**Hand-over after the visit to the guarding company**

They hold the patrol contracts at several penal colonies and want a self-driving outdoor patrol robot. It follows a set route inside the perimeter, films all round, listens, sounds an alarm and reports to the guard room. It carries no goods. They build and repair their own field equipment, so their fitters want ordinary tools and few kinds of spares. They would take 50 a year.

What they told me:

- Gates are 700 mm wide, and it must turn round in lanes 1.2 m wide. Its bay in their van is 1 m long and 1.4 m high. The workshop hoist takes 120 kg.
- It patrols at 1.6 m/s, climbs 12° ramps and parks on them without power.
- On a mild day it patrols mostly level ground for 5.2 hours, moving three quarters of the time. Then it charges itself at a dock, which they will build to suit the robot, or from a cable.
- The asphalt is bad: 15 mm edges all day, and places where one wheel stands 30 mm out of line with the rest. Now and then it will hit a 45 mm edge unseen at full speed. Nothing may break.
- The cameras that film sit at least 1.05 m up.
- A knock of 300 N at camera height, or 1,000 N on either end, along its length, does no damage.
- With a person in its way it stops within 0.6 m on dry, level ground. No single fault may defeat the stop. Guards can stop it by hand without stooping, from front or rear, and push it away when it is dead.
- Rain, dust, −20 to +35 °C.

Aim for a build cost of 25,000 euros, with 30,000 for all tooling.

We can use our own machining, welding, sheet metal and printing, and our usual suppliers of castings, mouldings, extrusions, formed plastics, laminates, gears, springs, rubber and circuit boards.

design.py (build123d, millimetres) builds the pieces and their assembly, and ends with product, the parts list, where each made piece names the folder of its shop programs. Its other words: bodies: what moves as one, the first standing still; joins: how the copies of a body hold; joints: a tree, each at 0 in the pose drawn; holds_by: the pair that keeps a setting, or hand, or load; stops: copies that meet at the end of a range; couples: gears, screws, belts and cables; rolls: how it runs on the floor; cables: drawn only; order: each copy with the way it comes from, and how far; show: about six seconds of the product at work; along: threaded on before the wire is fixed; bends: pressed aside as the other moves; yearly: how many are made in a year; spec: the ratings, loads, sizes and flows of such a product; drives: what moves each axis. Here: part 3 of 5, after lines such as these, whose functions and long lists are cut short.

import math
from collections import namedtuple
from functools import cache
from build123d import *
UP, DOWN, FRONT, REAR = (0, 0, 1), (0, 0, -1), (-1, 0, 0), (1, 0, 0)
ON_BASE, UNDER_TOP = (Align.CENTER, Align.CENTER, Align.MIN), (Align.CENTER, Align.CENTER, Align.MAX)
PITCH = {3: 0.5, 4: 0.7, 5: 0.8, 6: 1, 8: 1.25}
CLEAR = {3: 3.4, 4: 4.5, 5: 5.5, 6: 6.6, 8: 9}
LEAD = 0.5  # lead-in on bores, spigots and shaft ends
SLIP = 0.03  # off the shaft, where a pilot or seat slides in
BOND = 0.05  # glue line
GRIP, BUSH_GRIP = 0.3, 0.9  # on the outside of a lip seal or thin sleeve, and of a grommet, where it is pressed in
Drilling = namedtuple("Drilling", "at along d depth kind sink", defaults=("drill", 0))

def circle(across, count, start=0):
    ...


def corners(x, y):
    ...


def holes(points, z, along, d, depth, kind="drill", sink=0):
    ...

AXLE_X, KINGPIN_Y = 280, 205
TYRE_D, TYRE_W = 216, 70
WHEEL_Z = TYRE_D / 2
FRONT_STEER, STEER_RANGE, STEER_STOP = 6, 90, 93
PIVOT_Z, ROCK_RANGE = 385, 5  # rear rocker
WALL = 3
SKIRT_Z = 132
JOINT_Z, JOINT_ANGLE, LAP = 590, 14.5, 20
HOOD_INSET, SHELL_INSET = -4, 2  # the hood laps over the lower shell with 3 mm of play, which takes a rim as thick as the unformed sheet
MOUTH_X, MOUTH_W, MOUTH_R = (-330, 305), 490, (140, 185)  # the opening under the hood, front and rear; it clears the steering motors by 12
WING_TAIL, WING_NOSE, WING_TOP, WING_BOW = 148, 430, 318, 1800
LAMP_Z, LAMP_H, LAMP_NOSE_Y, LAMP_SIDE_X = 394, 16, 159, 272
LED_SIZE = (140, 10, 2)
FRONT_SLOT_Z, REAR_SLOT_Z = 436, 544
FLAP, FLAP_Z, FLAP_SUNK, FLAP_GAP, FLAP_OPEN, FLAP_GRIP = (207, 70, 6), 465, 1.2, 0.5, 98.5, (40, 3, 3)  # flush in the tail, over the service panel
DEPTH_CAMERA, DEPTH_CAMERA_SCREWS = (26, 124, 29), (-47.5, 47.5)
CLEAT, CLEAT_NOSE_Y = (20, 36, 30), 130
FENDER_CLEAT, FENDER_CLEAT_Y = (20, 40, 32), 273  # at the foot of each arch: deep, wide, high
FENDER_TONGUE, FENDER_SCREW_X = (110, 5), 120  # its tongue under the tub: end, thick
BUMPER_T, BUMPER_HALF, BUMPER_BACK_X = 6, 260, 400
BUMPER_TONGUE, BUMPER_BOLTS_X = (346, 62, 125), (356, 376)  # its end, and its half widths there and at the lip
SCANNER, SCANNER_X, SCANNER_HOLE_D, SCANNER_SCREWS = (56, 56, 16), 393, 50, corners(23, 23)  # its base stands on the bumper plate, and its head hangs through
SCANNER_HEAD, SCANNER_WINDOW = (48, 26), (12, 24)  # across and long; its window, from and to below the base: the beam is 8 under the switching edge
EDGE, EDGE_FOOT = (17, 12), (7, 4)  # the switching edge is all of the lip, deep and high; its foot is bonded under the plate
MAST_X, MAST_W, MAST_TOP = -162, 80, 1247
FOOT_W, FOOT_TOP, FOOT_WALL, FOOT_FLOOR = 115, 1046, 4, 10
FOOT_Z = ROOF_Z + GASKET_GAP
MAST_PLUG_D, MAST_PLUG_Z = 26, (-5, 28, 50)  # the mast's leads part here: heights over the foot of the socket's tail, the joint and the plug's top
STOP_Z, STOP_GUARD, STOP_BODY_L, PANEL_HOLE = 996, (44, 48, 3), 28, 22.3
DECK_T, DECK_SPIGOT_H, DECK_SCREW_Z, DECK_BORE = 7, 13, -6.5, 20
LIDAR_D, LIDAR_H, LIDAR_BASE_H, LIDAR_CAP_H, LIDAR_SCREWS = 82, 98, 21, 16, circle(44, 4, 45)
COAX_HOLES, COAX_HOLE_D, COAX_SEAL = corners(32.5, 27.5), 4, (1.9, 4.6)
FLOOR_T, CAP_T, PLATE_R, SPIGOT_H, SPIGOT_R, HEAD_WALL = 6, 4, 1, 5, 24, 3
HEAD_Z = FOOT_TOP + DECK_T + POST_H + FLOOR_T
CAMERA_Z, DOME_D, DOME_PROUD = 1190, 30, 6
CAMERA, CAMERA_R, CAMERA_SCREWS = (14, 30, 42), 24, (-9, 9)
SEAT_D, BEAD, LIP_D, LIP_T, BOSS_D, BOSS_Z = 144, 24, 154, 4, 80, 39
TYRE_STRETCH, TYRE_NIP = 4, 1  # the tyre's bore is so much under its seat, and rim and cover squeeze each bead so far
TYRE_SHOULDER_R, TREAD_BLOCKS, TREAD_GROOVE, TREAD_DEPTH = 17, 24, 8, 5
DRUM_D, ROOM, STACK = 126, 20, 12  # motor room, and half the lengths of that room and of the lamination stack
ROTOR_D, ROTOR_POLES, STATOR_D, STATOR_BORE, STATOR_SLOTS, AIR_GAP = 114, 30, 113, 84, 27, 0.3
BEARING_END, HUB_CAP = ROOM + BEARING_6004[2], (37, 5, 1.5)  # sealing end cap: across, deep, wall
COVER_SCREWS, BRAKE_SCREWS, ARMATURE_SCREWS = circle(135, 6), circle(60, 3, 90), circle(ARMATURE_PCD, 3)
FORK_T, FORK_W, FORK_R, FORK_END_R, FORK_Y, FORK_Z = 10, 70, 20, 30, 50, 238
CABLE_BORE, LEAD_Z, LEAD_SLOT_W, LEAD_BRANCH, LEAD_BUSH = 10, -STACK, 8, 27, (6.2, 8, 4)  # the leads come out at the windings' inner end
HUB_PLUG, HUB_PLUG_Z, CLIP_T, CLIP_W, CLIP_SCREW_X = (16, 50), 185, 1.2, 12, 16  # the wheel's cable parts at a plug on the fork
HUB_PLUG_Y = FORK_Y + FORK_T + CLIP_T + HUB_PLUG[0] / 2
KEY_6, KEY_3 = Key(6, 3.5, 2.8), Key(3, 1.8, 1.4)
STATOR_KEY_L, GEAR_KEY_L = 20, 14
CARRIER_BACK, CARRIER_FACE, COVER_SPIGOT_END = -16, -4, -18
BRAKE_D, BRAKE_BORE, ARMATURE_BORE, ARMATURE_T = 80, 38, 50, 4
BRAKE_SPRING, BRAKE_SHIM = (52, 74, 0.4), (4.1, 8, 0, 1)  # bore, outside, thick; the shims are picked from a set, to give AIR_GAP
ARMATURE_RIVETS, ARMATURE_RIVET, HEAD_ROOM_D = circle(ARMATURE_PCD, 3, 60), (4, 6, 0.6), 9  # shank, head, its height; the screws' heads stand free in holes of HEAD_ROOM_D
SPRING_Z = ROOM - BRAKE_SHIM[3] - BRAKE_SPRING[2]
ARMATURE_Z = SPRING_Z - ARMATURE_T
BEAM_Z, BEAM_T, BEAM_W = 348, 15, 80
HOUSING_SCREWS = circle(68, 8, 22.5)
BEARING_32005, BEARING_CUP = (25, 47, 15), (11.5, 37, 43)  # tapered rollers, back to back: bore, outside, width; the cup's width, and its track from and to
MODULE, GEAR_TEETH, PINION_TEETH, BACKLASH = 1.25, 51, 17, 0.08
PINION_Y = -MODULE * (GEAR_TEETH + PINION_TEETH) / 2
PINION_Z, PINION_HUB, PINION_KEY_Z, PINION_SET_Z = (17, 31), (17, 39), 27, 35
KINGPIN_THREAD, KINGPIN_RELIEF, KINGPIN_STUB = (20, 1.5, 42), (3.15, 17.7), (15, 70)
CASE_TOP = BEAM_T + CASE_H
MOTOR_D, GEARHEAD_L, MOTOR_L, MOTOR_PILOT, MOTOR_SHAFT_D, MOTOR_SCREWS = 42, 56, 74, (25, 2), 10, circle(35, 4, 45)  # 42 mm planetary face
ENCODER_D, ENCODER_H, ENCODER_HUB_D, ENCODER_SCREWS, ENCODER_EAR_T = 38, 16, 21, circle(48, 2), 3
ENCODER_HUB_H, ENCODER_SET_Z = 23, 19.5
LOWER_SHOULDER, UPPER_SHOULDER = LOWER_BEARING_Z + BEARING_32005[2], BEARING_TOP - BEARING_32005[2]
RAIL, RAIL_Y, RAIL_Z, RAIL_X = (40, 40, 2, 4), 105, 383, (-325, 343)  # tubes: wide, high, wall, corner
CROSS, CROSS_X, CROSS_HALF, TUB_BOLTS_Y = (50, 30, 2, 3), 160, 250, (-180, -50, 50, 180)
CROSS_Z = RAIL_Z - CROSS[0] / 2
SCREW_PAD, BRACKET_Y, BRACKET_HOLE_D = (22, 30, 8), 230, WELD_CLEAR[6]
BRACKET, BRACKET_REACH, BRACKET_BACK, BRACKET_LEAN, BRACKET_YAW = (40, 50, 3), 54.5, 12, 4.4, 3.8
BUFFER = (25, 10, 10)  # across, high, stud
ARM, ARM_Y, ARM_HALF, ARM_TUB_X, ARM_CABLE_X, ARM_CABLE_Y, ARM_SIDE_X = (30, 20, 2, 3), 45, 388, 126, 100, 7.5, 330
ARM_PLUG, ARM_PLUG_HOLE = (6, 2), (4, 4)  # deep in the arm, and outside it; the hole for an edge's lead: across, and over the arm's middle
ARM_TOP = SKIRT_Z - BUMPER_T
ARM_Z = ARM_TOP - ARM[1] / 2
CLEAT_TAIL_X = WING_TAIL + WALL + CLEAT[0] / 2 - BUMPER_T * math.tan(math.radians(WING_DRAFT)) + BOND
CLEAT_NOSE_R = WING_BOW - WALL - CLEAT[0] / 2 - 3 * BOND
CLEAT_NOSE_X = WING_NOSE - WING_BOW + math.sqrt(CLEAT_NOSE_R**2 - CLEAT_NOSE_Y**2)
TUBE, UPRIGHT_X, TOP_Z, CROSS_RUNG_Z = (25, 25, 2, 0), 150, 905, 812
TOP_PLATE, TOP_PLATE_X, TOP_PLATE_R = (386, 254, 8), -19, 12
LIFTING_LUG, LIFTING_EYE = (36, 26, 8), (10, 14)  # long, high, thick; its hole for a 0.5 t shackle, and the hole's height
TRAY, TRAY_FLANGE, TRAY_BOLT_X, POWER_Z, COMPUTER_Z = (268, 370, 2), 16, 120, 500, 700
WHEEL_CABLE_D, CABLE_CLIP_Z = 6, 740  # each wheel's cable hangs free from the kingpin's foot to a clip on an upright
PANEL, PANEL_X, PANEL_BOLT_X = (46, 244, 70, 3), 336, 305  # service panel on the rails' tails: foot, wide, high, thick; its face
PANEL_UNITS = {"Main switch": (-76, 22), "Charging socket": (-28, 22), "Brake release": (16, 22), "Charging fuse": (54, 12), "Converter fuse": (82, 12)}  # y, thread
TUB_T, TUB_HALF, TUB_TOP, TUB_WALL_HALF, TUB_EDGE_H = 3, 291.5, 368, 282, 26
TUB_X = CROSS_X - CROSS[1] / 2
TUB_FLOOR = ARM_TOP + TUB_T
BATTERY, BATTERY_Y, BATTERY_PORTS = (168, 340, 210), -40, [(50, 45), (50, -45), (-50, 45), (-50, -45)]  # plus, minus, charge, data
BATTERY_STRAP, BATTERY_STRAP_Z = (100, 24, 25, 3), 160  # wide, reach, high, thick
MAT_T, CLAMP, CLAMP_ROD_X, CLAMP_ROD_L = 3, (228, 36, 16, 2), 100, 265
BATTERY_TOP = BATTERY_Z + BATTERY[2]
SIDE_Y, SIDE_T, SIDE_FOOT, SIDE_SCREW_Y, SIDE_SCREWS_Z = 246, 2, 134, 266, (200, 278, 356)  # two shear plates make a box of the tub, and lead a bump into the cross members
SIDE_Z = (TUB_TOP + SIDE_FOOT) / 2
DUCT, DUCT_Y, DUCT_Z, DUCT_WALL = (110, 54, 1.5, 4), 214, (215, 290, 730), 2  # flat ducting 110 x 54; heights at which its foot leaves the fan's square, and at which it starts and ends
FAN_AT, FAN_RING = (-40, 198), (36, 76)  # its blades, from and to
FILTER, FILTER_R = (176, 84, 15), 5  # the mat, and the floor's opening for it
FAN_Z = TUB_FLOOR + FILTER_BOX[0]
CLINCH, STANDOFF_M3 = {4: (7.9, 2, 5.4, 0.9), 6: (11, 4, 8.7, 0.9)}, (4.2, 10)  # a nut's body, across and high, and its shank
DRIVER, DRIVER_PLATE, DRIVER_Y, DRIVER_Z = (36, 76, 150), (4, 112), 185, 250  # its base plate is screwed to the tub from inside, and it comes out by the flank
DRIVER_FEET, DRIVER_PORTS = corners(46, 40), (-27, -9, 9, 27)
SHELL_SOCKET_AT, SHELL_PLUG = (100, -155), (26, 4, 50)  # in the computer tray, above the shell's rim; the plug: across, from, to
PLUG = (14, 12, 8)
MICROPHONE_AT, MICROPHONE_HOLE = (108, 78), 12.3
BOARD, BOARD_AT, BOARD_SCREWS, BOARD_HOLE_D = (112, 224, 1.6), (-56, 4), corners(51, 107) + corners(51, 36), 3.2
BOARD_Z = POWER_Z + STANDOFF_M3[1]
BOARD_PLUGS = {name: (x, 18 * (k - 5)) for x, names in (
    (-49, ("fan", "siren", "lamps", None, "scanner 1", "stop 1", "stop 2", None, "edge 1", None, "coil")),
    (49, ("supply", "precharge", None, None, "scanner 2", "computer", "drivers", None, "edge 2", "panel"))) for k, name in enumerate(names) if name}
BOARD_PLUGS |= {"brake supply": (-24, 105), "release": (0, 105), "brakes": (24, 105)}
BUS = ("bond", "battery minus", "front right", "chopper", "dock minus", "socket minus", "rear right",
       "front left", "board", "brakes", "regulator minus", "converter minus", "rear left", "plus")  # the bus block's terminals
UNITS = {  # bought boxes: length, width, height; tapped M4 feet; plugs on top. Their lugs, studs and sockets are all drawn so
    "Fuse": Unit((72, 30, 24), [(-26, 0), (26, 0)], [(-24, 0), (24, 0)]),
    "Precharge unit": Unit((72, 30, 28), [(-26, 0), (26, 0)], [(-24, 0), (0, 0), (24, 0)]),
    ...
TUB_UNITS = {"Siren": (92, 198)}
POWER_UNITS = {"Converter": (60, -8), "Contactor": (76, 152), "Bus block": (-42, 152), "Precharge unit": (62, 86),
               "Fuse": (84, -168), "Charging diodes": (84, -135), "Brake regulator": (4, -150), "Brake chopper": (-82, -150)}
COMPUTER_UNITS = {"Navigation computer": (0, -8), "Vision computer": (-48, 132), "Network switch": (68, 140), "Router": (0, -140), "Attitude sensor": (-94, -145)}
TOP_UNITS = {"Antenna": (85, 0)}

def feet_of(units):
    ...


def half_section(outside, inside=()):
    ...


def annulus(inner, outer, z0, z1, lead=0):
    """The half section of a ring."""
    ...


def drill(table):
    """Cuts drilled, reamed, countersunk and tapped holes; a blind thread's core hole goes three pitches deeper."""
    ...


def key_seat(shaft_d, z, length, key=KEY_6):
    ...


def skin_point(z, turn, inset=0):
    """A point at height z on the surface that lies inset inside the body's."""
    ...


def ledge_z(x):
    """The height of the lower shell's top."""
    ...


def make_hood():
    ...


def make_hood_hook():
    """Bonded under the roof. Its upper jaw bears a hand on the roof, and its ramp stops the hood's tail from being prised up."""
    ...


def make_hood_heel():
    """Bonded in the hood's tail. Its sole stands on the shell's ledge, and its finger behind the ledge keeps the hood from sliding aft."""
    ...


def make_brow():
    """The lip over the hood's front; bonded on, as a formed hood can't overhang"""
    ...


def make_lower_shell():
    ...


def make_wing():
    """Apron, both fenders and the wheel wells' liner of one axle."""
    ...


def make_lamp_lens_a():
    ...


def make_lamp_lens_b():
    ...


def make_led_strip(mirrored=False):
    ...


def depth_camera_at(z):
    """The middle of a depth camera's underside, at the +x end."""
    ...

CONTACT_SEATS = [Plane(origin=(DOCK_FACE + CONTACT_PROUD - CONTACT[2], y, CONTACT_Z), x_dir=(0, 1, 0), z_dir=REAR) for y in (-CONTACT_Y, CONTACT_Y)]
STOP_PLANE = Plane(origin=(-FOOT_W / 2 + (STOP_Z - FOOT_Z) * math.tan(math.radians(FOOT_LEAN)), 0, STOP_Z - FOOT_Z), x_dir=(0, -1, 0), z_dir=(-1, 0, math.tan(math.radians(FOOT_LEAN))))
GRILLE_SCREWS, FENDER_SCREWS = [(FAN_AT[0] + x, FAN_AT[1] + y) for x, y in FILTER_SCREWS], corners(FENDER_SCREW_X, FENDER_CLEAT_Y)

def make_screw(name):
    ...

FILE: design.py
def make_bearing_cup():
    """Its back lies on z = 0."""
    outer, (wide, small, large) = BEARING_32005[1], BEARING_CUP
    with BuildPart() as cup:
        revolve(half_section([(outer / 2, 0, 0.3), (outer / 2, wide, 0.3)], [(small / 2, 0), (large / 2, wide)]))
    return cup.part


def make_bearing_cone():
    """With its rollers and cage"""
    (bore, _, wide), (track, small, large), gap, rib = BEARING_32005, BEARING_CUP, 0.3, 2.5
    with BuildPart() as cone:
        revolve(half_section([(small / 2 - rib, 0), (small / 2 - gap, 1), (large / 2 - gap, track), (large / 2 - rib, wide)], [(bore / 2, 0, 0.3), (bore / 2, wide, 0.3)]))
    return cone.part


def make_lip_seal(bore, outer, wide):
    with BuildPart() as seal:
        revolve(half_section([((outer + GRIP) / 2, 0, 0.3), ((outer + GRIP) / 2, wide, 0.3)], [(bore / 2 + 1, 0), (bore / 2 - GRIP, wide - 2), (bore / 2 + 1, wide)]))
        revolve(annulus(bore + 4, outer - 3, 1.5, wide), mode=Mode.SUBTRACT)
    return seal.part


def make_o_ring(bore, cord):
    with BuildPart() as ring:
        Torus((bore + cord) / 2, cord / 2)
    return ring.part


def make_key(length, wide):
    with BuildPart() as key:
        with BuildSketch(Plane.YZ):
            SlotOverall(length, wide, rotation=90)
        extrude(amount=wide)
    return key.part


def make_clip(d, screw):
    """A rubber-lined P-clip round z; its doubled tab lies toward +x."""
    outer = d / 2 + CLIP_T
    with BuildPart() as clip:
        with BuildSketch():
            Circle(outer)
            with Locations((CLIP_T, outer)):
                Rectangle(CLIP_SCREW_X + 5, 2 * CLIP_T, align=(Align.MIN, Align.MAX))
            Circle(d / 2, mode=Mode.SUBTRACT)
        extrude(amount=CLIP_W / 2, both=True)
        drill([Drilling((CLIP_SCREW_X, outer, 0), (0, -1, 0), CLEAR[screw], 2 * CLIP_T)])
    return clip.part


def make_hub_cap():
    across, deep, wall = HUB_CAP
    with BuildPart() as cap:
        revolve(half_section([((across + GRIP) / 2, -deep, LEAD), ((across + GRIP) / 2, 0, LEAD)], [(across / 2 - wall, -deep), (across / 2 - wall, -wall), (0, -wall)]))
    return cap.part


def make_clinch_nut(d):
    across, high, shank, deep = CLINCH[d]
    with BuildPart() as nut:
        revolve(half_section([(shank / 2, -deep), (shank / 2, 0), (across / 2, 0), (across / 2, high)], [(d / 2, -deep), (d / 2, high)]))
    return nut.part


def make_grommet(bore, seat, flange, grip, long, head=1.5):
    """Its flange lies on z = 0."""
    with BuildPart() as grommet:
        revolve(half_section([((seat + grip) / 2, -long, LEAD), ((seat + grip) / 2, 0), (flange / 2, 0), (flange / 2, head, LEAD)], [(bore / 2, -long), (bore / 2, head, LEAD)]))
    return grommet.part


def make_buffer():
    across, high, stud = BUFFER
    with BuildPart() as buffer:
        revolve(half_section([(3, -stud, LEAD), (3, 0), (across / 2, 0), (across / 2, high)]))
    return buffer.part


# ================================================================ bought units
def make_tyre():
    bulge = LIP_D / 2 + 9
    side = [((SEAT_D - TYRE_STRETCH) / 2, BEAD + TYRE_NIP), (LIP_D / 2 + 1, BEAD + TYRE_NIP), (bulge - 3, TYRE_W / 2), (TYRE_D / 2, TYRE_W / 2)]
    with BuildPart() as tyre:
        with BuildSketch(Plane.XZ) as section:
            Polygon(*[(r, -z) for r, z in side], *side[::-1], align=None)
            fillet(section.vertices().group_by(Axis.X)[-1], TYRE_SHOULDER_R)
            fillet([v for v in section.vertices() if abs(v.X - bulge + 3) < 0.1], 6)
        revolve()
        for way in (1, -1):
            with BuildSketch(Plane.XY.offset(way * 6)):
                with PolarLocations(TYRE_D / 2, TREAD_BLOCKS, way * 90 / TREAD_BLOCKS):
                    Rectangle(2 * TREAD_DEPTH, TREAD_GROOVE)
            extrude(amount=way * TYRE_W / 2, mode=Mode.SUBTRACT)
            with BuildSketch(Plane.XY.offset(way * (TYRE_W / 2 - 9))):
                with PolarLocations(TYRE_D / 2, TREAD_BLOCKS, way * 90 / TREAD_BLOCKS):
                    Rectangle(5 * TREAD_DEPTH, TREAD_GROOVE)
            extrude(amount=way * 10, mode=Mode.SUBTRACT)
    return tyre.part


def make_wheel_stator():
    with BuildPart() as stator:
        with BuildSketch():
            Circle(STATOR_D / 2)
            Circle(STATOR_BORE / 2, mode=Mode.SUBTRACT)
            with PolarLocations(STATOR_D / 2, STATOR_SLOTS):
                Rectangle(4, 2.5, mode=Mode.SUBTRACT)
        extrude(amount=STACK, both=True)
        with BuildSketch():
            with PolarLocations((STATOR_D + STATOR_BORE) / 4 + 0.5, STATOR_SLOTS, 180 / STATOR_SLOTS):
                Rectangle(9, 9)
        extrude(amount=STACK + 4, both=True)
    return stator.part


def make_wheel_rotor():
    with BuildPart() as rotor:
        with BuildSketch():
            Circle((DRUM_D - BOND) / 2)
            Circle(ROTOR_D / 2, mode=Mode.SUBTRACT)
            with PolarLocations(ROTOR_D / 2, ROTOR_POLES):
                Rectangle(5, 1.5, mode=Mode.SUBTRACT)
        extrude(amount=STACK + 1, both=True)
    return rotor.part


BRAKE_HOLES = holes(BRAKE_SCREWS, CARRIER_FACE, UP, 4, 10, "tap")


def make_brake_magnet():
    with BuildPart() as magnet:
        revolve(annulus(BRAKE_BORE, BRAKE_D, CARRIER_FACE, ARMATURE_Z - AIR_GAP, LEAD))
        drill(BRAKE_HOLES)
    return magnet.part


def make_brake_armature():
    """It hangs on its three rivets alone, and passes the screws' heads as it moves."""
    shank, head, high = ARMATURE_RIVET
    with BuildPart() as armature:
        revolve(annulus(ARMATURE_BORE, BRAKE_D, ARMATURE_Z, SPRING_Z))
        drill(holes(ARMATURE_SCREWS, ARMATURE_Z, UP, HEAD_ROOM_D, ARMATURE_T))
        for d, z, long in ((shank, SPRING_Z, BRAKE_SPRING[2]), (head, SPRING_Z + BRAKE_SPRING[2], high)):
            with Locations([(x, y, z) for x, y in ARMATURE_RIVETS]):
                Cylinder(d / 2, long, align=ON_BASE)
    return armature.part


def make_brake_spring():
    """A flat ring of spring steel: stiff to the torque, and soft along the axis between screw and rivet."""
    bore, outside, thick = BRAKE_SPRING
    with BuildPart() as spring:
        revolve(annulus(bore, outside, SPRING_Z, SPRING_Z + thick))
        drill(holes(ARMATURE_SCREWS, SPRING_Z, UP, BRAKE_SHIM[0], thick) + holes(ARMATURE_RIVETS, SPRING_Z, UP, ARMATURE_RIVET[0], thick))
    return spring.part


def make_wheel_encoder_head():
    with BuildPart() as head:
        with Locations((0, -LEAD_BRANCH, CARRIER_BACK)):
            Box(22, 14, 2, align=UNDER_TOP)
    return head.part


MOTOR_HOLES = holes(MOTOR_SCREWS, 0, UP, 4, 9, "tap")
MOTOR_TOP = GEARHEAD_L + MOTOR_L


def make_steering_motor():
    with BuildPart() as motor:
        revolve(half_section([(MOTOR_PILOT[0] / 2 - SLIP, -MOTOR_PILOT[1], 0.3), (MOTOR_PILOT[0] / 2 - SLIP, 0), (MOTOR_D / 2, 0), (MOTOR_D / 2, GEARHEAD_L, 1), (MOTOR_D / 2 - 2, GEARHEAD_L),
                              (MOTOR_D / 2 - 2, GEARHEAD_L + 3), (MOTOR_D / 2, GEARHEAD_L + 3, 1), (MOTOR_D / 2, MOTOR_TOP, 2)], [(MOTOR_SHAFT_D / 2 + 0.03, -MOTOR_PILOT[1]), (MOTOR_SHAFT_D / 2 + 0.03, 20), (0, 20)]))
        with Locations((0, 0, MOTOR_TOP)):
            Box(*PLUG, align=ON_BASE)
        drill(MOTOR_HOLES)
    return motor.part


def make_steering_motor_shaft():
    with BuildPart() as shaft:
        revolve(half_section([((MOTOR_SHAFT_D - 0.01) / 2, PINION_Z[0] + 1, LEAD), ((MOTOR_SHAFT_D - 0.01) / 2, CASE_TOP + 19.9)]))
        extrude(key_seat(MOTOR_SHAFT_D, PINION_KEY_Z, GEAR_KEY_L, KEY_3), amount=KEY_3.wide, mode=Mode.SUBTRACT)
    return shaft.part


def make_steering_encoder():
    with BuildPart() as encoder:
        with BuildSketch():
            SlotCenterToCenter(2 * ENCODER_SCREWS[0][0], 9)
        extrude(amount=ENCODER_EAR_T)
        Cylinder(ENCODER_D / 2, ENCODER_H, align=ON_BASE)
        with Locations((0, ENCODER_D / 2 - 4, ENCODER_H)):
            Box(10, 5, 4, align=ON_BASE)
        drill(holes([(0, 0)], 0, UP, ENCODER_HUB_D + 0.1, ENCODER_H) + holes(ENCODER_SCREWS, 0, UP, CLEAR[3], ENCODER_EAR_T))
    return encoder.part


ENCODER_HUB_HOLES = [Drilling((ENCODER_HUB_D / 2, 0, ENCODER_SET_Z), (-1, 0, 0), 3, 4, "tap through")]


def make_steering_encoder_hub():
    with BuildPart() as hub:
        revolve(annulus(KINGPIN_STUB[0] + 0.02, ENCODER_HUB_D, 0.5, ENCODER_HUB_H))
        drill(ENCODER_HUB_HOLES)
    return hub.part


def plug(at):
    """A keyed plug in its socket."""
    with Locations(at):
        Box(*PLUG, align=ON_BASE)
        with Locations((PLUG[0] / 2, 0, 0)):
            Box(2, 3, PLUG[2], align=ON_BASE)


def unit_holes(name):
    return holes(UNITS[name].feet, 0, UP, 4, 8, "tap")


def make_unit(name):
    (long, wide, high), feet, ports, fins = UNITS[name]
    with BuildPart() as unit:
        with BuildSketch():
            RectangleRounded(long, wide, 30 if name == "Antenna" else 3)
        extrude(amount=high)
        if fins:
            with Locations((0, 0, high)), GridLocations((long - 30) / fins, 0, fins, 1):
                Box(6, wide - 44, 12, align=UNDER_TOP, mode=Mode.SUBTRACT)
        if name == "Fan":
            revolve(annulus(*FAN_RING, 0, high), mode=Mode.SUBTRACT)
            with PolarLocations(sum(FAN_RING) / 4, 7), Locations(Location((0, 0, high / 2), (55, 0, 0))):
                Box(24, 22, 1.5)
        if name == "Siren":
            Cone(29, 10, high - 10, align=ON_BASE, mode=Mode.SUBTRACT)
        for x, y in ports:
            plug((x, y, high))
        drill(unit_holes(name))
    return unit.part


def make_driver():
    """Its base plate lies on x = 0."""
    thick, wide = DRIVER_PLATE
    with BuildPart() as driver:
        for size in (DRIVER, (thick, wide, DRIVER[2])):
            Box(*size, align=(Align.MAX, Align.CENTER, Align.CENTER))
        with Locations((-DRIVER[0], 0, 0)), GridLocations(0, 11, 1, 6):
            Box(14, 6, DRIVER[2] - 24, mode=Mode.SUBTRACT)
        for y in DRIVER_PORTS:
            plug((-DRIVER[0] / 2, y, DRIVER[2] / 2))
        drill([Drilling((0, y, z), FRONT, CLEAR[4], thick) for y, z in DRIVER_FEET])
    return driver.part


def make_battery():
    with BuildPart() as battery:
        with BuildSketch(Plane(origin=(0, BATTERY_Y, 0))):
            RectangleRounded(*BATTERY[:2], 8)
        extrude(amount=BATTERY[2])
        wide, reach, high, thick = BATTERY_STRAP
        with BuildSketch(Plane(origin=(0, BATTERY_Y, BATTERY_STRAP_Z))):
            RectangleRounded(wide, BATTERY[1] + 2 * reach, reach / 2)
            RectangleRounded(wide - 2 * thick, BATTERY[1] + 2 * (reach - thick), reach / 2 - thick, mode=Mode.SUBTRACT)
        extrude(amount=high)
        for x, y in BATTERY_PORTS:
            plug((x, y, BATTERY[2]))
    return battery.part


PANEL_BODY_L = 40


def make_panel_part(head, d=22, long=PANEL_BODY_L):
    """A switch, socket or microphone: its threaded body goes through the panel at z = 0, and head is what stands outside."""
    with BuildPart() as part:
        revolve(half_section([(d / 2 - 1, -long), (d / 2 - 1, -14), (d / 2, -14), (d / 2, 0), *head]))
    return part.part


def make_main_switch():
    with BuildPart() as switch:
        add(make_panel_part([(20, 0), (20, 8, 2)]))
        Box(36, 8, 22, align=ON_BASE)
    return switch.part


def make_stop_guard():
    with BuildPart() as guard:
        with BuildSketch():
            RectangleRounded(*STOP_GUARD[:2], 7)
            Circle(PANEL_HOLE / 2, mode=Mode.SUBTRACT)
        extrude(amount=STOP_GUARD[2])
    return guard.part


def make_filter_mat():
    with BuildPart() as mat:
        with BuildSketch():
            RectangleRounded(*FILTER[:2], FILTER_R)
        extrude(amount=FILTER[2])
    return mat.part


SCANNER_HOLES = holes(SCANNER_SCREWS, 0, UP, 3, 8, "tap")


def make_scanner():
    """Upside down: its base lies on z = 0, and its plug points to -x."""
    (across, long), (top, bottom) = SCANNER_HEAD, SCANNER_WINDOW
    with BuildPart() as scanner:
        with BuildSketch():
            RectangleRounded(*SCANNER[:2], 3)
        extrude(amount=SCANNER[2])
        revolve(half_section([(across / 2, -long, 1), (across / 2, 0)]))
        revolve(annulus(across - 1, across + 1, -bottom, -top), mode=Mode.SUBTRACT)
        plug(Plane(origin=(-SCANNER[0] / 2, 0, SCANNER[2] / 2), x_dir=(0, 1, 0), z_dir=FRONT))
        drill(SCANNER_HOLES)
    return scanner.part


DEPTH_CAMERA_HOLES = holes([(0, y) for y in DEPTH_CAMERA_SCREWS], 0, UP, 4, 8, "tap")


def make_depth_camera():
    deep, wide, high = DEPTH_CAMERA
    with BuildPart() as camera:
        Box(deep, wide, high, align=ON_BASE)
        fillet(camera.edges().filter_by(Axis.X), 6)
        drill(DEPTH_CAMERA_HOLES + [Drilling((deep / 2, y, high / 2), (-1, 0, 0), 10, 1) for y in (-47, -15, 15, 47)])
    return camera.part


LIDAR_HOLES = holes(LIDAR_SCREWS, 0, UP, 4, 9, "tap")


def make_lidar_base():
    with BuildPart() as base:
        revolve(half_section([(LIDAR_D / 2, 0, 1), (LIDAR_D / 2, LIDAR_BASE_H, LEAD)]))
        drill(LIDAR_HOLES)
    return base.part


def make_lidar_part(inset, z0, z1, edge):
    with BuildPart() as part:
        revolve(half_section([(LIDAR_D / 2 - inset, z0), (LIDAR_D / 2 - inset, z1, edge)]))
    return part.part


CAMERA_HOLES = holes([(0, y) for y in CAMERA_SCREWS], 0, UP, 3, 7, "tap")
LENS_Z = CAMERA_Z - HEAD_Z - SPIGOT_H


def make_camera():
    """A board camera in its case, with an M12 wide-angle lens along +x."""
    with BuildPart() as camera:
        Box(*CAMERA, align=ON_BASE)
        with BuildSketch(Plane.YZ.offset(CAMERA[0] / 2)):
            with Locations((0, LENS_Z)):
                Circle(8)
        extrude(amount=5)
        drill(CAMERA_HOLES)
    return camera.part


def make_camera_dome():
    with BuildPart() as dome:
        with BuildSketch(Plane.XZ):
            with BuildLine():
                rim = Polyline((0, DOME_PROUD), (0, -HEAD_WALL), (DOME_D / 2 - BOND, -HEAD_WALL), (DOME_D / 2 - BOND, 0))
                TangentArc(rim @ 0, rim @ 1, tangent=(1, 0))
            make_face()
        revolve()
    return dome.part


# ================================================================ places
def at(x=0, y=0, z=0, turn=0):
    return Location((x, y, z), (0, 0, turn))


def facing(origin, z_dir):
    return Location(Plane(origin=origin, z_dir=z_dir))


def on(frames, points, z, way=UP):
    """Places for fasteners whose heads face way: at each point, in each frame."""
    return [frame * facing((x, y, z), way) for frame in frames for x, y in points]


HOME = [at()]
ENDS = [at(turn=180), at()]  # front, rear
CORNERS = corners(1, 1)
CORNER_NAMES = ["front left", "front right", "rear left", "rear right"]
STEERED = [FRONT_STEER, FRONT_STEER, 0, 0]
POSTED = [at(sx * AXLE_X, sy * KINGPIN_Y, 0, 90 - 90 * sy) for sx, sy in CORNERS]  # on the floor under each kingpin, +y outboard
MOUNTS = [p * at(z=BEAM_Z) for p in POSTED]
FORKS = [p * at(turn=a) for p, a in zip(POSTED, STEERED)]
KINGPINS = [p * at(z=BEAM_Z) for p in FORKS]
BACK_TO_BACK = [facing((0, 0, LOWER_SHOULDER), DOWN), at(z=UPPER_SHOULDER)]
HUBS = [p * Location((0, 0, WHEEL_Z), (-90, 0, 0)) for p in FORKS]
PINIONS = [p * at(y=PINION_Y, turn=90 - (180 + (90 + a) * GEAR_TEETH) / PINION_TEETH) for p, a in zip(MOUNTS, STEERED)]
HUB_PLUGS = [p * at(0, -HUB_PLUG_Y, HUB_PLUG_Z) for p in FORKS]
MOTORS = [p * at(0, PINION_Y, CASE_TOP) for p in MOUNTS]
BEAMS = [at(s * AXLE_X, 0, BEAM_Z) for s in (-1, 1)]
PIVOT = Location(Plane(origin=(AXLE_X, 0, PIVOT_Z), x_dir=(0, 1, 0), z_dir=(1, 0, 0)))
DRIVERS = [at(sx * (TUB_X - TUB_T), sy * DRIVER_Y, DRIVER_Z, 90 - 90 * sx) for sx, sy in CORNERS]
BRACKETS = [at(sx * CROSS_X, sy * BRACKET_Y, RAIL_Z + SCREW_PAD[2], 90 - 90 * sy - sx * sy * BRACKET_YAW) for sx, sy in CORNERS]
CLEATS = [end * p for end in ENDS for s in (-1, 1) for p in (at(CLEAT_TAIL_X, s * ARM_Y, ARM_TOP, 180), at(CLEAT_NOSE_X, s * CLEAT_NOSE_Y, SKIRT_Z, s * math.degrees(math.asin(CLEAT_NOSE_Y / CLEAT_NOSE_R))))]
SLOTS = list(zip(ENDS, (FRONT_SLOT_Z, REAR_SLOT_Z)))
DEPTH_CAMERAS = [end * Location(depth_camera_at(z)) for end, z in SLOTS]
CONTACTS = [Location(seat) for seat in CONTACT_SEATS]
ARMS = [end * at(0, ARM_Y, ARM_Z) for end in ENDS]
ARM_PLUGS = [end * at(ARM_HALF, s * ARM_Y, ARM_Z) for end in ENDS for s in (-1, 1)]
SCANNERS = [end * at(SCANNER_X, 0, SKIRT_Z) for end in ENDS]
FENDER_CLEATS = [end * at(y=s * FENDER_CLEAT_Y) for end in ENDS for s in (-1, 1)]

LIFTING_LUGS = [at(x, y, TOP_Z + TOP_PLATE[2], math.degrees(math.atan2(y, x))) * Location((0, LIFTING_LUG[2] / 2, 0), (90, 0, 0)) for x, y in corners(UPRIGHT_X, RAIL_Y)]
SHELL_SOCKET = at(*SHELL_SOCKET_AT, COMPUTER_Z + TRAY[2])
UNIT_AT = {name: at(x, y, z) for units, z in ((TUB_UNITS, TUB_FLOOR), ({"Fan": FAN_AT}, FAN_Z), (POWER_UNITS, POWER_Z + TRAY[2]), (COMPUTER_UNITS, COMPUTER_Z + TRAY[2]), (TOP_UNITS, TOP_Z + TOP_PLATE[2])) for name, (x, y) in units.items()}
PANEL_AT = {name: facing((PANEL_X, y, FLAP_Z), REAR) for name, (y, d) in PANEL_UNITS.items()}
PANEL_BOLTS = [(PANEL_BOLT_X, -RAIL_Y), (PANEL_BOLT_X, RAIL_Y)]
SIDES = [end * Location(Plane(origin=(0, SIDE_Y, SIDE_Z), x_dir=FRONT, z_dir=(0, 1, 0))) for end in ENDS]
SIDE_NUTS = [facing((sx * TUB_X, sy * SIDE_SCREW_Y, z), (sx, 0, 0)) for sx, sy in CORNERS for z in SIDE_SCREWS_Z]
DRIVER_NUTS = [p * facing((TUB_T, y, z), REAR) for p in DRIVERS for y, z in DRIVER_FEET]
CLIP_NUTS = [facing((sx * UPRIGHT_X, sy * (RAIL_Y + TUBE[0] / 2), CABLE_CLIP_Z), (0, sy, 0)) for sx, sy in CORNERS]
CABLE_CLIPS = [Location(Plane(origin=nut.position + Vector(sx * CLIP_SCREW_X, sy * (WHEEL_CABLE_D / 2 + CLIP_T)), x_dir=(-sx, 0, 0), z_dir=(0, 0, sx * sy))) for nut, (sx, sy) in zip(CLIP_NUTS, CORNERS)]
MICROPHONE = facing((*MICROPHONE_AT, ARM_TOP), DOWN)
FOOT = at(MAST_X, 0, FOOT_Z)
STOPS = [FOOT * at(turn=a) * Location(STOP_PLANE) for a in (0, 180)]  # front; rear
DECK = at(MAST_X, 0, FOOT_TOP)
LIDAR = DECK * at(z=DECK_T)
HEAD = at(MAST_X, 0, HEAD_Z)
FACES = [HEAD * at(turn=a) for a in range(0, 360, 90)]
CAMERAS = [face * at(CAMERA_R, 0, SPIGOT_H) for face in FACES]
ALONG_Y, ALONG_Z = Rot(0, 0, 90), Rot(0, -90, 0)


# ================================================================ cables
LEAD_STAND, LAMP_LEAD_TURN, HARNESS_TURN = 6, 32, -28  # the shell's leads: how far off its wall, and the turns at which they leave a lamp and meet


def spot(frame, x=0, y=0, z=0):
    return (frame * Pos(x, y, z)).position


def port(name, k):
    return spot(UNIT_AT[name], *UNITS[name].ports[k], UNITS[name].size[2] + PLUG[2])


def board_plug(name):
    return Vector(BOARD_AT[0] + BOARD_PLUGS[name][0], BOARD_AT[1] + BOARD_PLUGS[name][1], BOARD_Z + BOARD[2])


def bus(name):
    return port("Bus block", BUS.index(name))


def battery_port(k):
    return Vector(*BATTERY_PORTS[k], BATTERY_TOP + PLUG[2])


def driver_port(corner, k):
    """k counts outward: wheel, steering encoder, supply and bus, steering motor."""
    sx, sy = CORNERS[corner]
    return spot(DRIVERS[corner], -DRIVER[0] / 2, sx * sy * DRIVER_PORTS[k], DRIVER[2] / 2 + PLUG[2])


def level(point, z):
    return Vector(point[0], point[1], z) if isinstance(point, tuple) else Vector(point.X, point.Y, z)


def over(start, end, *levels):
    """Corners from start to end: height, place, height, ..., height. The cable crosses at each height, and rises or falls at each place."""
    places = [start, *levels[1::2], end]
    return [start, *[level(p, z) for z, a, b in zip(levels[::2], places, places[1:]) for p in (a, b)], end]


def across(start, end, z, *places):
    """Corners from start up to the height z, round the places, and down to end."""
    return [start, *[level(p, z) for p in (start, *places, end)], end]


def cable(d, colour, way, bodies=("chassis",)):
    """A cable round the corners of way, with bends of three diameters; bodies names the body at each corner, and the last one holds for the rest."""
    way = [Vector(p) for p in way]
    bodies = [*bodies, *[bodies[-1]] * (len(way) - len(bodies))]
    ways = [(b - a).normalized() for a, b in zip(way, way[1:])]
    through = [(bodies[0], way[0], ways[0])]
    for body, corner, come, go in zip(bodies[1:], way[1:], ways, ways[1:]):
        back = 3.2 * d * math.tan(math.radians(come.get_angle(go) / 2))
        through += [(body, corner - come * back, come), (body, corner + go * back, go)] if back > 0.1 else [(body, corner, go)]
    through.append((bodies[-1], way[-1], ways[-1]))
    return {"d": d, "finish": f"{colour} rubber", "through": [[body, [round(v, 2) for v in p], [round(v, 3) for v in w]] for body, p, w in through]}


def corner_cables(k):
    fork, beam = f"{CORNER_NAMES[k]} fork", "rocker" if CORNERS[k][0] > 0 else "chassis"
    hub, axle_end = HUBS[k], spot(HUBS[k], z=LEAD_Z - 12)
    down = [spot(FORKS[k], 0, y, FORK_Z - 8) for y in (0, -HUB_PLUG_Y)] + [spot(HUB_PLUGS[k], z=HUB_PLUG[1] / 2)]
    tail = [spot(HUB_PLUGS[k], z=-HUB_PLUG[1] / 2 - drop) for drop in (0, 6.5)] + [spot(FORKS[k], 0, -FORK_Y - 31, WHEEL_Z + rise) for rise in (26.5, 0)]
    windings = [spot(hub, z=LEAD_Z), spot(hub, 0, -LEAD_BRANCH, LEAD_Z), spot(hub, 0, 3 - STATOR_BORE / 2, LEAD_Z - 1.5), spot(hub, 0, -3.3 - STATOR_BORE / 2, LEAD_Z - 1.5)]
    encoder = spot(MOUNTS[k], 0, ENCODER_D / 2 - 4, CASE_TOP + ENCODER_H + 4)
    branch = lambda x, end: [spot(hub, x, 0, LEAD_Z - 12), spot(hub, x, 0, LEAD_Z), spot(hub, x, -LEAD_BRANCH, LEAD_Z), spot(hub, x, -LEAD_BRANCH, end)]
    (sx, sy), clip = CORNERS[k], CABLE_CLIPS[k].position
    tied = over(driver_port(k, 0), level(clip, CABLE_CLIP_Z - 80), 464, clip + Vector(0, sy * 44), CABLE_CLIP_Z + 36)
    free = [Vector(sx * (CROSS_X + 30), sy * (RAIL_Y + 35), 540), level(down[0], 490)]
    return [cable(WHEEL_CABLE_D, "black", tied + free + down, ["chassis"] * (len(tied) + 1) + [beam, fork]),
            cable(WHEEL_CABLE_D, "black", tail + [axle_end], [fork]),
            cable(3, "red", [axle_end] + windings, [fork]),
            cable(1.2, "yellow", branch(2.1, CARRIER_FACE), [fork]),
            cable(1.2, "grey", branch(-2.1, CARRIER_BACK), [fork]),
            cable(5, "black", over(driver_port(k, 3), spot(MOTORS[k], z=MOTOR_TOP + PLUG[2]), 570 if beam == "rocker" else 556), ["chassis", "chassis", beam]),
            cable(3, "grey", over(driver_port(k, 1), encoder, 450), ["chassis", "chassis", beam]),
            cable(7, "orange", over(driver_port(k, 2), bus(CORNER_NAMES[k]), (620, 600, 574, 612)[k], *[(sx * 84, -RAIL_Y - 15), 668 if sx < 0 else 630] * (sy < 0)))]


def end_cables(k):
    """The scanner's lead runs in one bumper arm, and the switching edge's in the other."""
    here, lane, rise = lambda x, y, z: spot(ENDS[k], x, y, z), ARM_Y - ARM_CABLE_Y, ARM_PLUG_HOLE[1]
    start = spot(SCANNERS[k], -SCANNER[0] / 2 - PLUG[2], 0, SCANNER[2] / 2)
    scanner = [start] + [here(x, y, z) for x, y, z in ((ARM_SIDE_X, 0, start.Z), (ARM_SIDE_X, 0, ARM_Z), (ARM_SIDE_X, ARM_Y - 2, ARM_Z), (ARM_SIDE_X - 40, lane, ARM_Z), (ARM_CABLE_X, lane, ARM_Z))]
    edge = [here(x, -lane, z) for x, z in ((WING_NOSE - EDGE_FOOT[0], ARM_TOP - 2), (BUMPER_BACK_X + 4, ARM_TOP - 2), (SCANNER_X, ARM_Z + rise), (BUMPER_TONGUE[0], ARM_Z + rise), (ARM_SIDE_X, ARM_Z), (ARM_CABLE_X, ARM_Z))]
    back = [spot(DEPTH_CAMERAS[k], -DEPTH_CAMERA[0] / 2 - behind, 0, DEPTH_CAMERA[2] / 2) for behind in (0, 30)]
    return [cable(3, "grey", scanner[:-1] + over(scanner[-1], board_plug(f"scanner {k + 1}"), 446, here(CROSS_X - 12, 44, 0), 592 + 8 * k)),
            cable(3, "yellow", edge[:-1] + over(edge[-1], board_plug(f"edge {k + 1}"), 438, here(CROSS_X - 12, -28, 0), 570)),
            cable(4, "blue", back[:1] + over(back[1], port("Vision computer", (0, 3)[k]), back[1].Z, here(CROSS_X + 30, 0, 0), 846)[1:])]


def in_shell(turn, z):
    """Where a lead lies on the lower shell's inside; turn is in degrees from the tail."""
    return skin_point(z, math.radians(turn), SHELL_INSET + WALL + LEAD_STAND)


def under_ledge(turn, drop):
    z = JOINT_Z
    for _ in range(3):
        z = ledge_z(in_shell(turn, z).X) - drop
    return in_shell(turn, z)


def shell_cables():
    """The leads of lamps and dock contacts are tied along the shell's inside, and end in one plug. It hangs free for 300 mm, and is pulled once the hood is off."""
    run, (x, y) = [], SHELL_SOCKET_AT
    joined = under_ledge(HARNESS_TURN, 40)
    for turn, drop in ((-LAMP_LEAD_TURN, 0), (LAMP_LEAD_TURN, 16), (LAMP_LEAD_TURN - 180, 16), (-LAMP_LEAD_TURN - 180, 22)):
        strip, count = skin_point(LAMP_Z, math.radians(turn), SHELL_INSET + 2 * WALL + LED_SIZE[2]), math.ceil(abs(HARNESS_TURN - turn) / 12)
        foot = skin_point(LAMP_Z, math.radians(turn), SHELL_INSET + 2 * WALL + LED_SIZE[2] + 12)
        along = [under_ledge(turn + (HARNESS_TURN - turn) * k / count, drop) for k in range(count)] if drop else []
        run.append(cable(3, "white", [strip, foot, in_shell(turn, LAMP_Z + 60), *along, joined]))
    for seat, colour, z, turn in zip(CONTACT_SEATS, ("black", "red"), (350, 360), (-28, -26)):
        behind = seat.origin + Vector(-26, 0, 0)
        run.append(cable(4, colour, [seat.origin, behind, Vector(in_shell(0, z).X, behind.Y, z), *[in_shell(turn, h) for h in (z + 10, FLAP_Z, REAR_SLOT_Z + 30)], joined]))
    mouth = Vector(MOUTH_X[1] - 85, y, joined.Z + 10)
    run.append(cable(8, "black", [joined] + over(mouth, spot(SHELL_SOCKET, z=SHELL_PLUG[2]), 800)))
    pin = lambda dx, dy: spot(SHELL_SOCKET, dx, dy, -PANEL_BODY_L)
    return run + [cable(4, "red", over(pin(0, -5), port("Charging diodes", 0), 596)), cable(4, "black", over(pin(-5, 2), bus("dock minus"), 644, (20, -60), 616)),
                  cable(4, "white", over(pin(5, 2), board_plug("lamps"), 590))]


def mast_cables():
    """All leads of the mast end in one plug. Its socket hangs on a loop of 300 mm: it is drawn up through hood and foot, mated above the foot's neck, and pushed down into its bush."""
    run, plug_top, split_at = [], spot(FOOT, z=MAST_PLUG_Z[2]), Vector(MAST_X + 50, 50, 870)
    for k, (camera, (x, y)) in enumerate(zip(CAMERAS, (COAX_HOLES[i] for i in (3, 1, 0, 2)))):
        top, pin = spot(camera, z=CAMERA[2]), plug_top + Vector(x, y) / 6
        run.append(cable(2, "black", over(top, pin, top.Z + 12, spot(DECK, x, y), FOOT_TOP - DECK_SPIGOT_H - 12)))
        run.append(cable(2, "black", over(split_at, port("Vision computer", 4 + k), split_at.Z)[1:]))
    for k, (stop, behind) in enumerate(zip(STOPS, (STOP_BODY_L - STOP_GUARD[2], STOP_BODY_L))):
        back = [spot(stop, z=-behind - more) for more in (0, 6)]
        run.append(cable(2, "yellow", back[:1] + over(back[1], plug_top + Vector(0, 18 * k - 9), plug_top.Z + 10)))
        run.append(cable(2, "yellow", over(split_at, board_plug(f"stop {k + 1}"), split_at.Z, (-CROSS_X - 20, 30 * k - 14), 604)[1:]))
    loop = over(spot(FOOT, z=MAST_PLUG_Z[0]), split_at, split_at.Z, (MAST_X - 66, -20), 740, (MAST_X - 66, split_at.Y), split_at.Z)[:-1]
    return run + [cable(5, "blue", [spot(LIDAR), plug_top]), cable(10, "black", loop), cable(5, "blue", over(split_at, port("Network switch", 3), split_at.Z)[1:])]


def panel_lead(name, x, aside=0, rise=0):
    """From the back of a unit on the service panel, forward to x."""
    start = spot(PANEL_AT[name], z=-PANEL_BODY_L) + Vector(0, aside, rise)
    return [start, Vector(x, start.Y, start.Z)]


def to_tray(lead, end, z, *places):
    return lead[:1] + across(lead[1], end, z, *places)


def fused(name, z):
    """From the side terminal of a fuse holder, which lies behind the fuse, up to the height z; the lead at its end feeds it."""
    start = spot(PANEL_AT[name], z=6 - PANEL_BODY_L) + Vector(0, 0, 5)
    return [start, level(start, z)]


def panel_cables():
    link = lambda d, colour, a, b: cable(d, colour, a + b[::-1])
    onward = lambda lead, x, end, z, *places: lead + across(Vector(x, lead[1].Y, lead[1].Z), end, z, *places)
    charge = fused("Charging fuse", 490)
    return [cable(6, "red", to_tray(panel_lead("Main switch", 215, -5), port("Fuse", 0), 612, (90, -70))),
            cable(6, "red", to_tray(panel_lead("Main switch", 228, 5, 3), port("Contactor", 0), 604, (100, 30))),
            link(4, "red", panel_lead("Main switch", 274, 5, -6) + [Vector(274, y, 446) for y in (-36, 50)], panel_lead("Converter fuse", 274)),
            cable(4, "red", onward(fused("Converter fuse", 490), 225, port("Converter", 0), 566, (150, 56))),
            cable(3, "red", onward(fused("Converter fuse", 497), 205, port("Brake regulator", 0), 584, (120, 70))),
            cable(4, "red", to_tray(panel_lead("Charging socket", 240, -5, 3), port("Charging diodes", 1), 560, (120, -70))),
            cable(4, "black", to_tray(panel_lead("Charging socket", 240, 5, 3), bus("socket minus"), 640)),
            cable(4, "red", to_tray(panel_lead("Charging fuse", 250), port("Charging diodes", 2), 556, (128, 0), (124, -100))),
            cable(4, "red", charge + over(Vector(190, charge[1].Y, charge[1].Z), battery_port(2), FLAP_Z - 8)),
            link(3, "yellow", panel_lead("Charging socket", 268, 0, -3), panel_lead("Brake release", 268, -5, -3)),
            cable(4, "orange", to_tray(panel_lead("Brake release", 215, 5, 3), board_plug("release"), 580, (20, 80))),
            cable(3, "yellow", to_tray(panel_lead("Brake release", 225, -5, 3), board_plug("panel"), 594))]


def supply_cables():
    edge, fan = TRAY[1] / 2 + 12, port("Fan", 0)
    return [cable(6, "red", over(battery_port(0), port("Fuse", 1), 452, (80, -edge - 14), 576)),
            cable(6, "red", over(port("Contactor", 1), bus("plus"), 596)),
            cable(6, "black", over(battery_port(1), bus("battery minus"), 462, (CROSS_X - 8, 70), 652)),
            cable(6, "green", over(bus("bond"), Vector(-TUB_X + TUB_T + 4, TUB_BOLTS_Y[-1], CROSS_Z + 12), 572, (-TUB_X + TUB_T + 4, edge + 44), 420)),
            cable(4, "black", over(bus("converter minus"), port("Converter", 6), 570)),
            cable(4, "red", over(port("Charging diodes", 2) - Vector(4, 0, 0), port("Brake regulator", 1), 556)),
            cable(3, "black", over(bus("regulator minus"), port("Brake regulator", 2), 608)),
            cable(4, "orange", over(port("Brake regulator", 3), board_plug("brake supply"), 564)),
            cable(4, "orange", over(board_plug("brakes"), bus("brakes"), 556)),
            cable(3, "red", over(port("Contactor", 0) + Vector(4, 0, 0), port("Precharge unit", 2), 588)),
            cable(3, "red", over(port("Contactor", 1) + Vector(4, 0, 0), port("Precharge unit", 1), 588)),
            cable(3, "yellow", over(board_plug("precharge"), port("Precharge unit", 0), 556)),
            cable(5, "orange", over(bus("chopper"), port("Brake chopper", 0), 608)),
            cable(3, "grey", over(battery_port(3), port("Navigation computer", 0), 462, (-CROSS_X + 12, 76), 792)),
            cable(3, "red", over(port("Converter", 1), board_plug("supply"), 562)),
            cable(4, "yellow", over(board_plug("coil"), port("Contactor", 2), 584)),
            cable(4, "green", over(board_plug("drivers"), bus("board"), 556)),
            cable(3, "green", over(board_plug("computer"), port("Navigation computer", 1), 654, (-CROSS_X + 12, 60), 786)),
            cable(3, "black", [fan, level(fan, DUCT_Z[0] + 10)] + over(Vector(fan.X, DUCT_Y, DUCT_Z[1]), board_plug("fan"), DUCT_Z[2] + 12, (fan.X + 40, DUCT_Y), 668, (fan.X + 40, DUCT_Y - DUCT[1]), 648)),
            cable(3, "black", over(port("Siren", 0), board_plug("siren"), 662)),
            cable(3, "grey", over(spot(MICROPHONE, z=-PANEL_BODY_L), port("Vision computer", 1), 470, (CROSS_X - 16, 80), 796)),
            cable(3, "grey", over(port("Attitude sensor", 0), port("Navigation computer", 2), 798)),
            cable(4, "red", over(port("Converter", 2), port("Navigation computer", 5), 620, (CROSS_X - 8, -70), 790)),
            cable(4, "red", over(port("Converter", 3), port("Vision computer", 2), 628, (CROSS_X - 8, -58), 788)),
            cable(3, "red", over(port("Converter", 4), port("Router", 2), 636, (60, -edge), 770)),
            cable(3, "red", over(port("Converter", 5), port("Network switch", 4), 660, (100, edge), 760)),
            cable(4, "blue", over(port("Navigation computer", 4), port("Network switch", 2), 792)),
            cable(4, "blue", over(port("Vision computer", 3) + Vector(4, 0, 0), port("Network switch", 0), 786)),
            cable(4, "blue", over(port("Router", 1), port("Network switch", 1), 810)),
            cable(3, "black", over(port("Router", 0), spot(UNIT_AT["Antenna"], z=0.5), 858))]


# ================================================================ the product
def nth(name, k, count=1):
    """The copies of a piece in set k, where each set has count of them."""
    return [f"{name}-{k * count + i + 1}" for i in range(count)]


def every(name, count):
    return nth(name, 0, count)


def made(name, material, finish):
    return {name: {"folder": name.lower().replace(" ", "_"), "material": material, "finish": finish}}


def bought(name, what, grams=None, finish=None, tapped=(), material=None, male=()):
    threads = [{"male": False, "d": h.d, "pitch": PITCH[h.d], "from": list(h.at), "to": list(Vector(h.at) + Vector(h.along) * h.depth)} for h in tapped] + list(male)
    return {name: {k: v for k, v in {"bought": what, "grams": grams, "finish": finish, "material": material, "threads": threads}.items() if v}}


def thread(male, d, pitch, z0, z1):
    return [{"male": male, "d": d, "pitch": pitch, "from": [0, 0, z0], "to": [0, 0, z1]}]


def put(copies, way=None, travel=None, **more):
    return {"put": [copies] if isinstance(copies, str) else copies, **({"from": [round(v, 4) for v in way], "travel": travel} if way else {}), **more}


def group(name, *steps):
    return {"group": name, "steps": list(steps)}


def heading(frame, local=UP):
    return spot(frame, *local) - frame.position


def back(way):
    return -Vector(way)


def axle_steps(k):
    """One corner's kingpin housing, with its bearings and seal."""
    one = lambda name: nth(name, k)
    inner, outer = nth("Kingpin bearing inner", k, 2), nth("Kingpin bearing outer", k, 2)
    return [group(f"housing {k}", put(one("Kingpin housing")), put([inner[0], outer[0]], DOWN, 30), put(one("Kingpin seal"), DOWN, 15), put(one("Bearing spacer"), UP, 90), put([inner[1], outer[1]], UP, 20)),
            put(f"@housing {k}", DOWN, 20), put(nth("Housing screw", k, len(HOUSING_SCREWS)), UP, 30), put(nth("Case dowel", k, 2), UP, 15)]


def wheel_steps(k):
    """One corner's wheel unit, built on the bench, and then its steering drive."""
    one, out = lambda name: nth(name, k), heading(HUBS[k])
    inner, outer, dowels = (nth(name, k, 2) for name in ("Wheel bearing inner", "Wheel bearing outer", "Flange dowel"))
    bushes = nth("Cable bush", k, 2)
    return [group(f"wheel unit {k}",
                  put(one("Kingpin")), put(one("Guide bush"), UP, 12), put(bushes[0], DOWN, 22), put(dowels[0], DOWN, 15), put(one("Fork"), DOWN, 15), put(nth("Kingpin screw", k, 4), DOWN, 20),
                  group(f"hub {k}",
                        put(one("Axle")), put([dowels[1], bushes[1]], back(out), 15), put(one("Lead bush"), heading(HUBS[k], (0, -1, 0)), 8),
                        group(f"cover {k}", put(one("Hub cover")), put([inner[0], outer[0]], out, 20), put(one("Wheel seal"), back(out), 12), put(one("Cover O-ring"), out, 10), put(one("Wheel encoder ring"), out, 5)),
                        put(f"@cover {k}", out, 80), put(one("Stator key"), heading(HUBS[k], (1, 0, 0)), 10),
                        group(f"stator {k}", put(one("Stator carrier")), put(one("Wheel stator"), out, 40), put(one("Brake magnet"), out, 25), put(nth("Brake screw", k, 3), back(out), 25), put(one("Wheel encoder head"), back(out), 8)),
                        put(f"@stator {k}", out, 55),
                        group(f"rim {k}", put(one("Rim")), put([inner[1], outer[1]], back(out), 60), put(nth("Brake shim", k, 3), back(out), 50), put(one("Brake spring") + one("Brake armature"), back(out), 50),
                              put(nth("Armature screw", k, 3), back(out), 55), put(one("Wheel rotor"), back(out), 45), put(one("Tyre"), back(out), 70)),
                        # the rim's bearing runs in on a 20 mm mandrel in the axle's end thread, which holds the magnets off the stator
                        put(f"@rim {k}", out, 80), put(nth("Cover screw", k, 6), back(out), 20), put(one("Axle washer"), out, 10), put(one("Axle end screw"), out, 25), put(one("Hub cap"), out, 10)),
                  put(f"@hub {k}", out, 110), put(nth("Axle screw", k, 4), back(out), 20),
                  group(f"plug {k}", put(one("Hub plug")), put(one("Plug clip"), UP, 35)), put(f"@plug {k}", back(out), 15), put(one("Clip screw"), back(out), 15)),
            put(f"@wheel unit {k}", DOWN, 330), put(one("Gear shim"), UP, 60), put(one("Gear key"), heading(KINGPINS[k], (1, 0, 0)), 5),
            group(f"gear {k}", put(one("Steering gear")), put(one("Stop pin"), UP, 15)), put(f"@gear {k}", UP, 60), put(one("Kingpin nut"), UP, 40),
            group(f"steering drive {k}", put(one("Steering motor") + one("Steering motor shaft")), put(one("Pinion key"), heading(PINIONS[k], (1, 0, 0)), 5),
                  put(one("Pinion"), DOWN, 30), put(one("Pinion set screw"), heading(PINIONS[k], (0, 1, 0)), 8),
                  put(one("Gear case"), DOWN, 40), put(nth("Motor screw", k, 4), DOWN, 40)),
            put(f"@steering drive {k}", UP, 60), put(nth("Case screw", k, 4), UP, 50),
            put(one("Steering encoder") + one("Steering encoder hub"), UP, 25), put(nth("Encoder screw", k, 2), UP, 25), put(one("Hub set screw"), heading(KINGPINS[k], REAR), 6)]


def unit_steps(units, screw):
    return [put([f"{name}-1" for name in units], UP, 30), put(every(screw, len(feet_of(units))), DOWN, 15)]


def corner_joins(k):
    pair = lambda a, b, how: [f"{a}-{k + 1}", f"{b}-{k + 1}", how]
    return [pair("Wheel rotor", "Rim", "glue"), pair("Tyre", "Rim", "press"), pair("Wheel stator", "Stator carrier", "glue"), pair("Wheel seal", "Hub cover", "press"),
            pair("Wheel encoder ring", "Hub cover", "glue"), pair("Wheel encoder head", "Stator carrier", "glue"), pair("Kingpin seal", "Kingpin housing", "press"),
            pair("Guide bush", "Kingpin", "press"), pair("Lead bush", "Axle", "press"), pair("Plug clip", "Hub plug", "clamp"), pair("Hub cap", "Rim", "press"), pair("Stop pin", "Steering gear", "press"),
            *[[bush, f"{shaft}-{k + 1}", "press"] for bush, shaft in zip(nth("Cable bush", k, 2), ("Kingpin", "Axle"))],
            *[[ring, f"{seat}-{k + 1}", "press"] for ring, seat in zip(nth("Wheel bearing outer", k, 2), ("Hub cover", "Rim"))],
            [f"Flange dowel-{2 * k + 1}", f"Kingpin-{k + 1}", "press"], [f"Flange dowel-{2 * k + 2}", f"Axle-{k + 1}", "press"],
            *[[ring, f"Kingpin housing-{k + 1}", "press"] for ring in nth("Kingpin bearing outer", k, 2)], *[[dowel, f"Axle beam-{k // 2 + 1}", "press"] for dowel in nth("Case dowel", k, 2)]]


def copies(k, **counts):
    return [copy for name, count in counts.items() for copy in nth(name.replace("_", " "), k, count)]


def corner_bodies(k):
    name = CORNER_NAMES[k]
    return {f"{name} fork": copies(k, Kingpin=1, Guide_bush=1, Cable_bush=2, Fork=1, Kingpin_screw=4, Flange_dowel=2, Kingpin_bearing_inner=2, Bearing_spacer=1, Gear_shim=1, Steering_gear=1, Stop_pin=1, Gear_key=1, Kingpin_nut=1, Steering_encoder_hub=1, Hub_set_screw=1,
                                   Hub_plug=1, Plug_clip=1, Clip_screw=1, Lead_bush=1, Axle=1, Axle_screw=4, Wheel_bearing_inner=2, Stator_carrier=1, Stator_key=1, Wheel_stator=1, Brake_magnet=1, Brake_screw=3, Wheel_encoder_head=1, Axle_washer=1, Axle_end_screw=1),
            f"{name} wheel": copies(k, Rim=1, Hub_cover=1, Cover_screw=6, Tyre=1, Wheel_rotor=1, Hub_cap=1, Brake_armature=1, Brake_spring=1, Brake_shim=3, Armature_screw=3, Wheel_encoder_ring=1, Wheel_bearing_outer=2, Wheel_seal=1) + nth("Cover O-ring", k),
            f"{name} pinion": copies(k, Pinion=1, Pinion_key=1, Pinion_set_screw=1, Steering_motor_shaft=1)}


def corner_joints(k):
    name, beam = CORNER_NAMES[k], "rocker" if CORNERS[k][0] > 0 else "chassis"
    axle = heading(HUBS[k]) * -CORNERS[k][1]
    return [{"name": f"{name} steering", "type": "hinge", "on": beam, "moves": f"{name} fork", "at": list(MOUNTS[k].position), "axis": UP, "range": [-STEER_RANGE - STEERED[k], STEER_RANGE - STEERED[k]]},
            {"name": f"{name} wheel", "type": "hinge", "on": f"{name} fork", "moves": f"{name} wheel", "at": list(HUBS[k].position), "axis": list(axle)},
            {"name": f"{name} pinion", "type": "hinge", "on": beam, "moves": f"{name} pinion", "at": list(PINIONS[k].position), "axis": UP}]


def steer(*angles):
    return {f"{name} steering": angle - drawn for name, angle, drawn in zip(CORNER_NAMES, angles, STEERED)}


# All screws and plain nuts go in with medium thread lock; those in the weather are zinc-flake coated.
SCREWS = {"Cover screw": "ISO7380 M4x12", "Armature screw": "ISO7380 M4x10", "Brake screw": "ISO10642 M4x20", "Axle end screw": "ISO10642 M6x16", "Axle screw": "ISO4762 M6x18", "Kingpin screw": "ISO7380 M6x18",
          "Housing screw": "ISO10642 M5x25", "Motor screw": "ISO7380 M4x12", "Case screw": "ISO4762 M5x45", "Encoder screw": "ISO4762 M3x8", "Beam bolt": "ISO4762 M8x30", "Block screw": "ISO4762 M8x30", "Keeper screw": "ISO4762 M5x16",
          "Tub bolt": "ISO4762 M6x16", "Arm bolt": "ISO7380 M6x16", "Bumper bolt": "ISO7380 M6x20", "Tail cleat screw": "ISO7380 M5x12", "Nose cleat screw": "ISO7380 M5x16", "Driver screw": "ISO4762 M4x10",
          "Floor unit screw": "ISO7380 M4x10", "Power unit screw": "ISO7380 M4x8", "Computer unit screw": "ISO7380 M4x8", "Antenna screw": "ISO7380 M4x12", "Board screw": "ISO4762 M3x8", "Frame bolt": "ISO4762 M6x20",
          "Tray bolt": "ISO4762 M5x12", "Shell screw": "ISO4762 M6x12", "Depth camera screw": "ISO7380 M4x8", "Mast bolt": "ISO4762 M6x25", "Deck screw": "ISO10642 M4x12", "Lidar screw": "ISO4762 M4x25",
          "Lower post screw": "ISO4762 M4x12", "Upper post screw": "ISO4762 M4x12", "Camera screw": "ISO4762 M3x12", "Cap screw": "ISO4762 M5x80", "Clip screw": "ISO7380 M4x10", "Fan screw": "ISO7380 M4x10",
          "Side screw": "ISO7380 M6x10", "Runner screw": "ISO7380 M5x16", "Duct screw": "ISO7380 M5x12", "Panel bolt": "ISO4762 M6x12", "Cable clip screw": "ISO7380 M5x12", "Contact screw": "ISO10642 M4x12",
          "Grille screw": "ISO7380 M4x8", "Fender screw": "ISO7380 M4x12", "Scanner screw": "ISO7380 M3x12"}
ALUMINIUM, SHEET, EXTRUDED = "aluminium 6061-T6", "aluminium 5052-H32", "aluminium 6063-T6"
STEEL, PLATE_STEEL, SHAFT_STEEL = "mild steel S235", "structural steel S355", "alloy steel 42CrMo4"
WHITE, DARK, BLACK, HUB_GREY, FRAME_GREY = "#f2f5f8 plastic", "#22272e plastic", "#17191c paint", "#2b2c2e paint", "#2a2d31 paint"

if __name__ == "__main__":
    screw = lambda name: make_screw(SCREWS[name])
    many = lambda piece, places: [place * piece for place in places]
    lifted = lambda frames, *heights: [frame * at(z=z) for frame in frames for z in heights]
    lenses, strips = (make_lamp_lens_a(), make_lamp_lens_b()), (make_led_strip(), make_led_strip(mirrored=True))
    tub_bolts = [end * facing((TUB_X + CROSS[2], y, CROSS_Z), REAR) for end in ENDS for y in TUB_BOLTS_Y]
    bumper_bolts = [(x, y) for x in BUMPER_BOLTS_X for y in (-ARM_Y, ARM_Y)]
    tray_bolts = on(lifted(HOME, POWER_Z, COMPUTER_Z), corners(TRAY_BOLT_X, RAIL_Y), 0)
    fender_screws = on(HOME, FENDER_SCREWS, ARM_TOP - FENDER_TONGUE[1], DOWN)
    rods, panel = circle(2 * CLAMP_ROD_X, 2), list(PANEL_AT.values())
    assembly = Compound(children=[
        at() * make_hood(),  # Hood-1
        at() * make_brow(),  # Brow-1
        at() * make_hood_hook(),  # Hood hook-1
        at() * make_hood_heel(),  # Hood heel-1
        at() * make_lower_shell(),  # Lower shell-1
        *many(make_wing(), ENDS),  # Wing
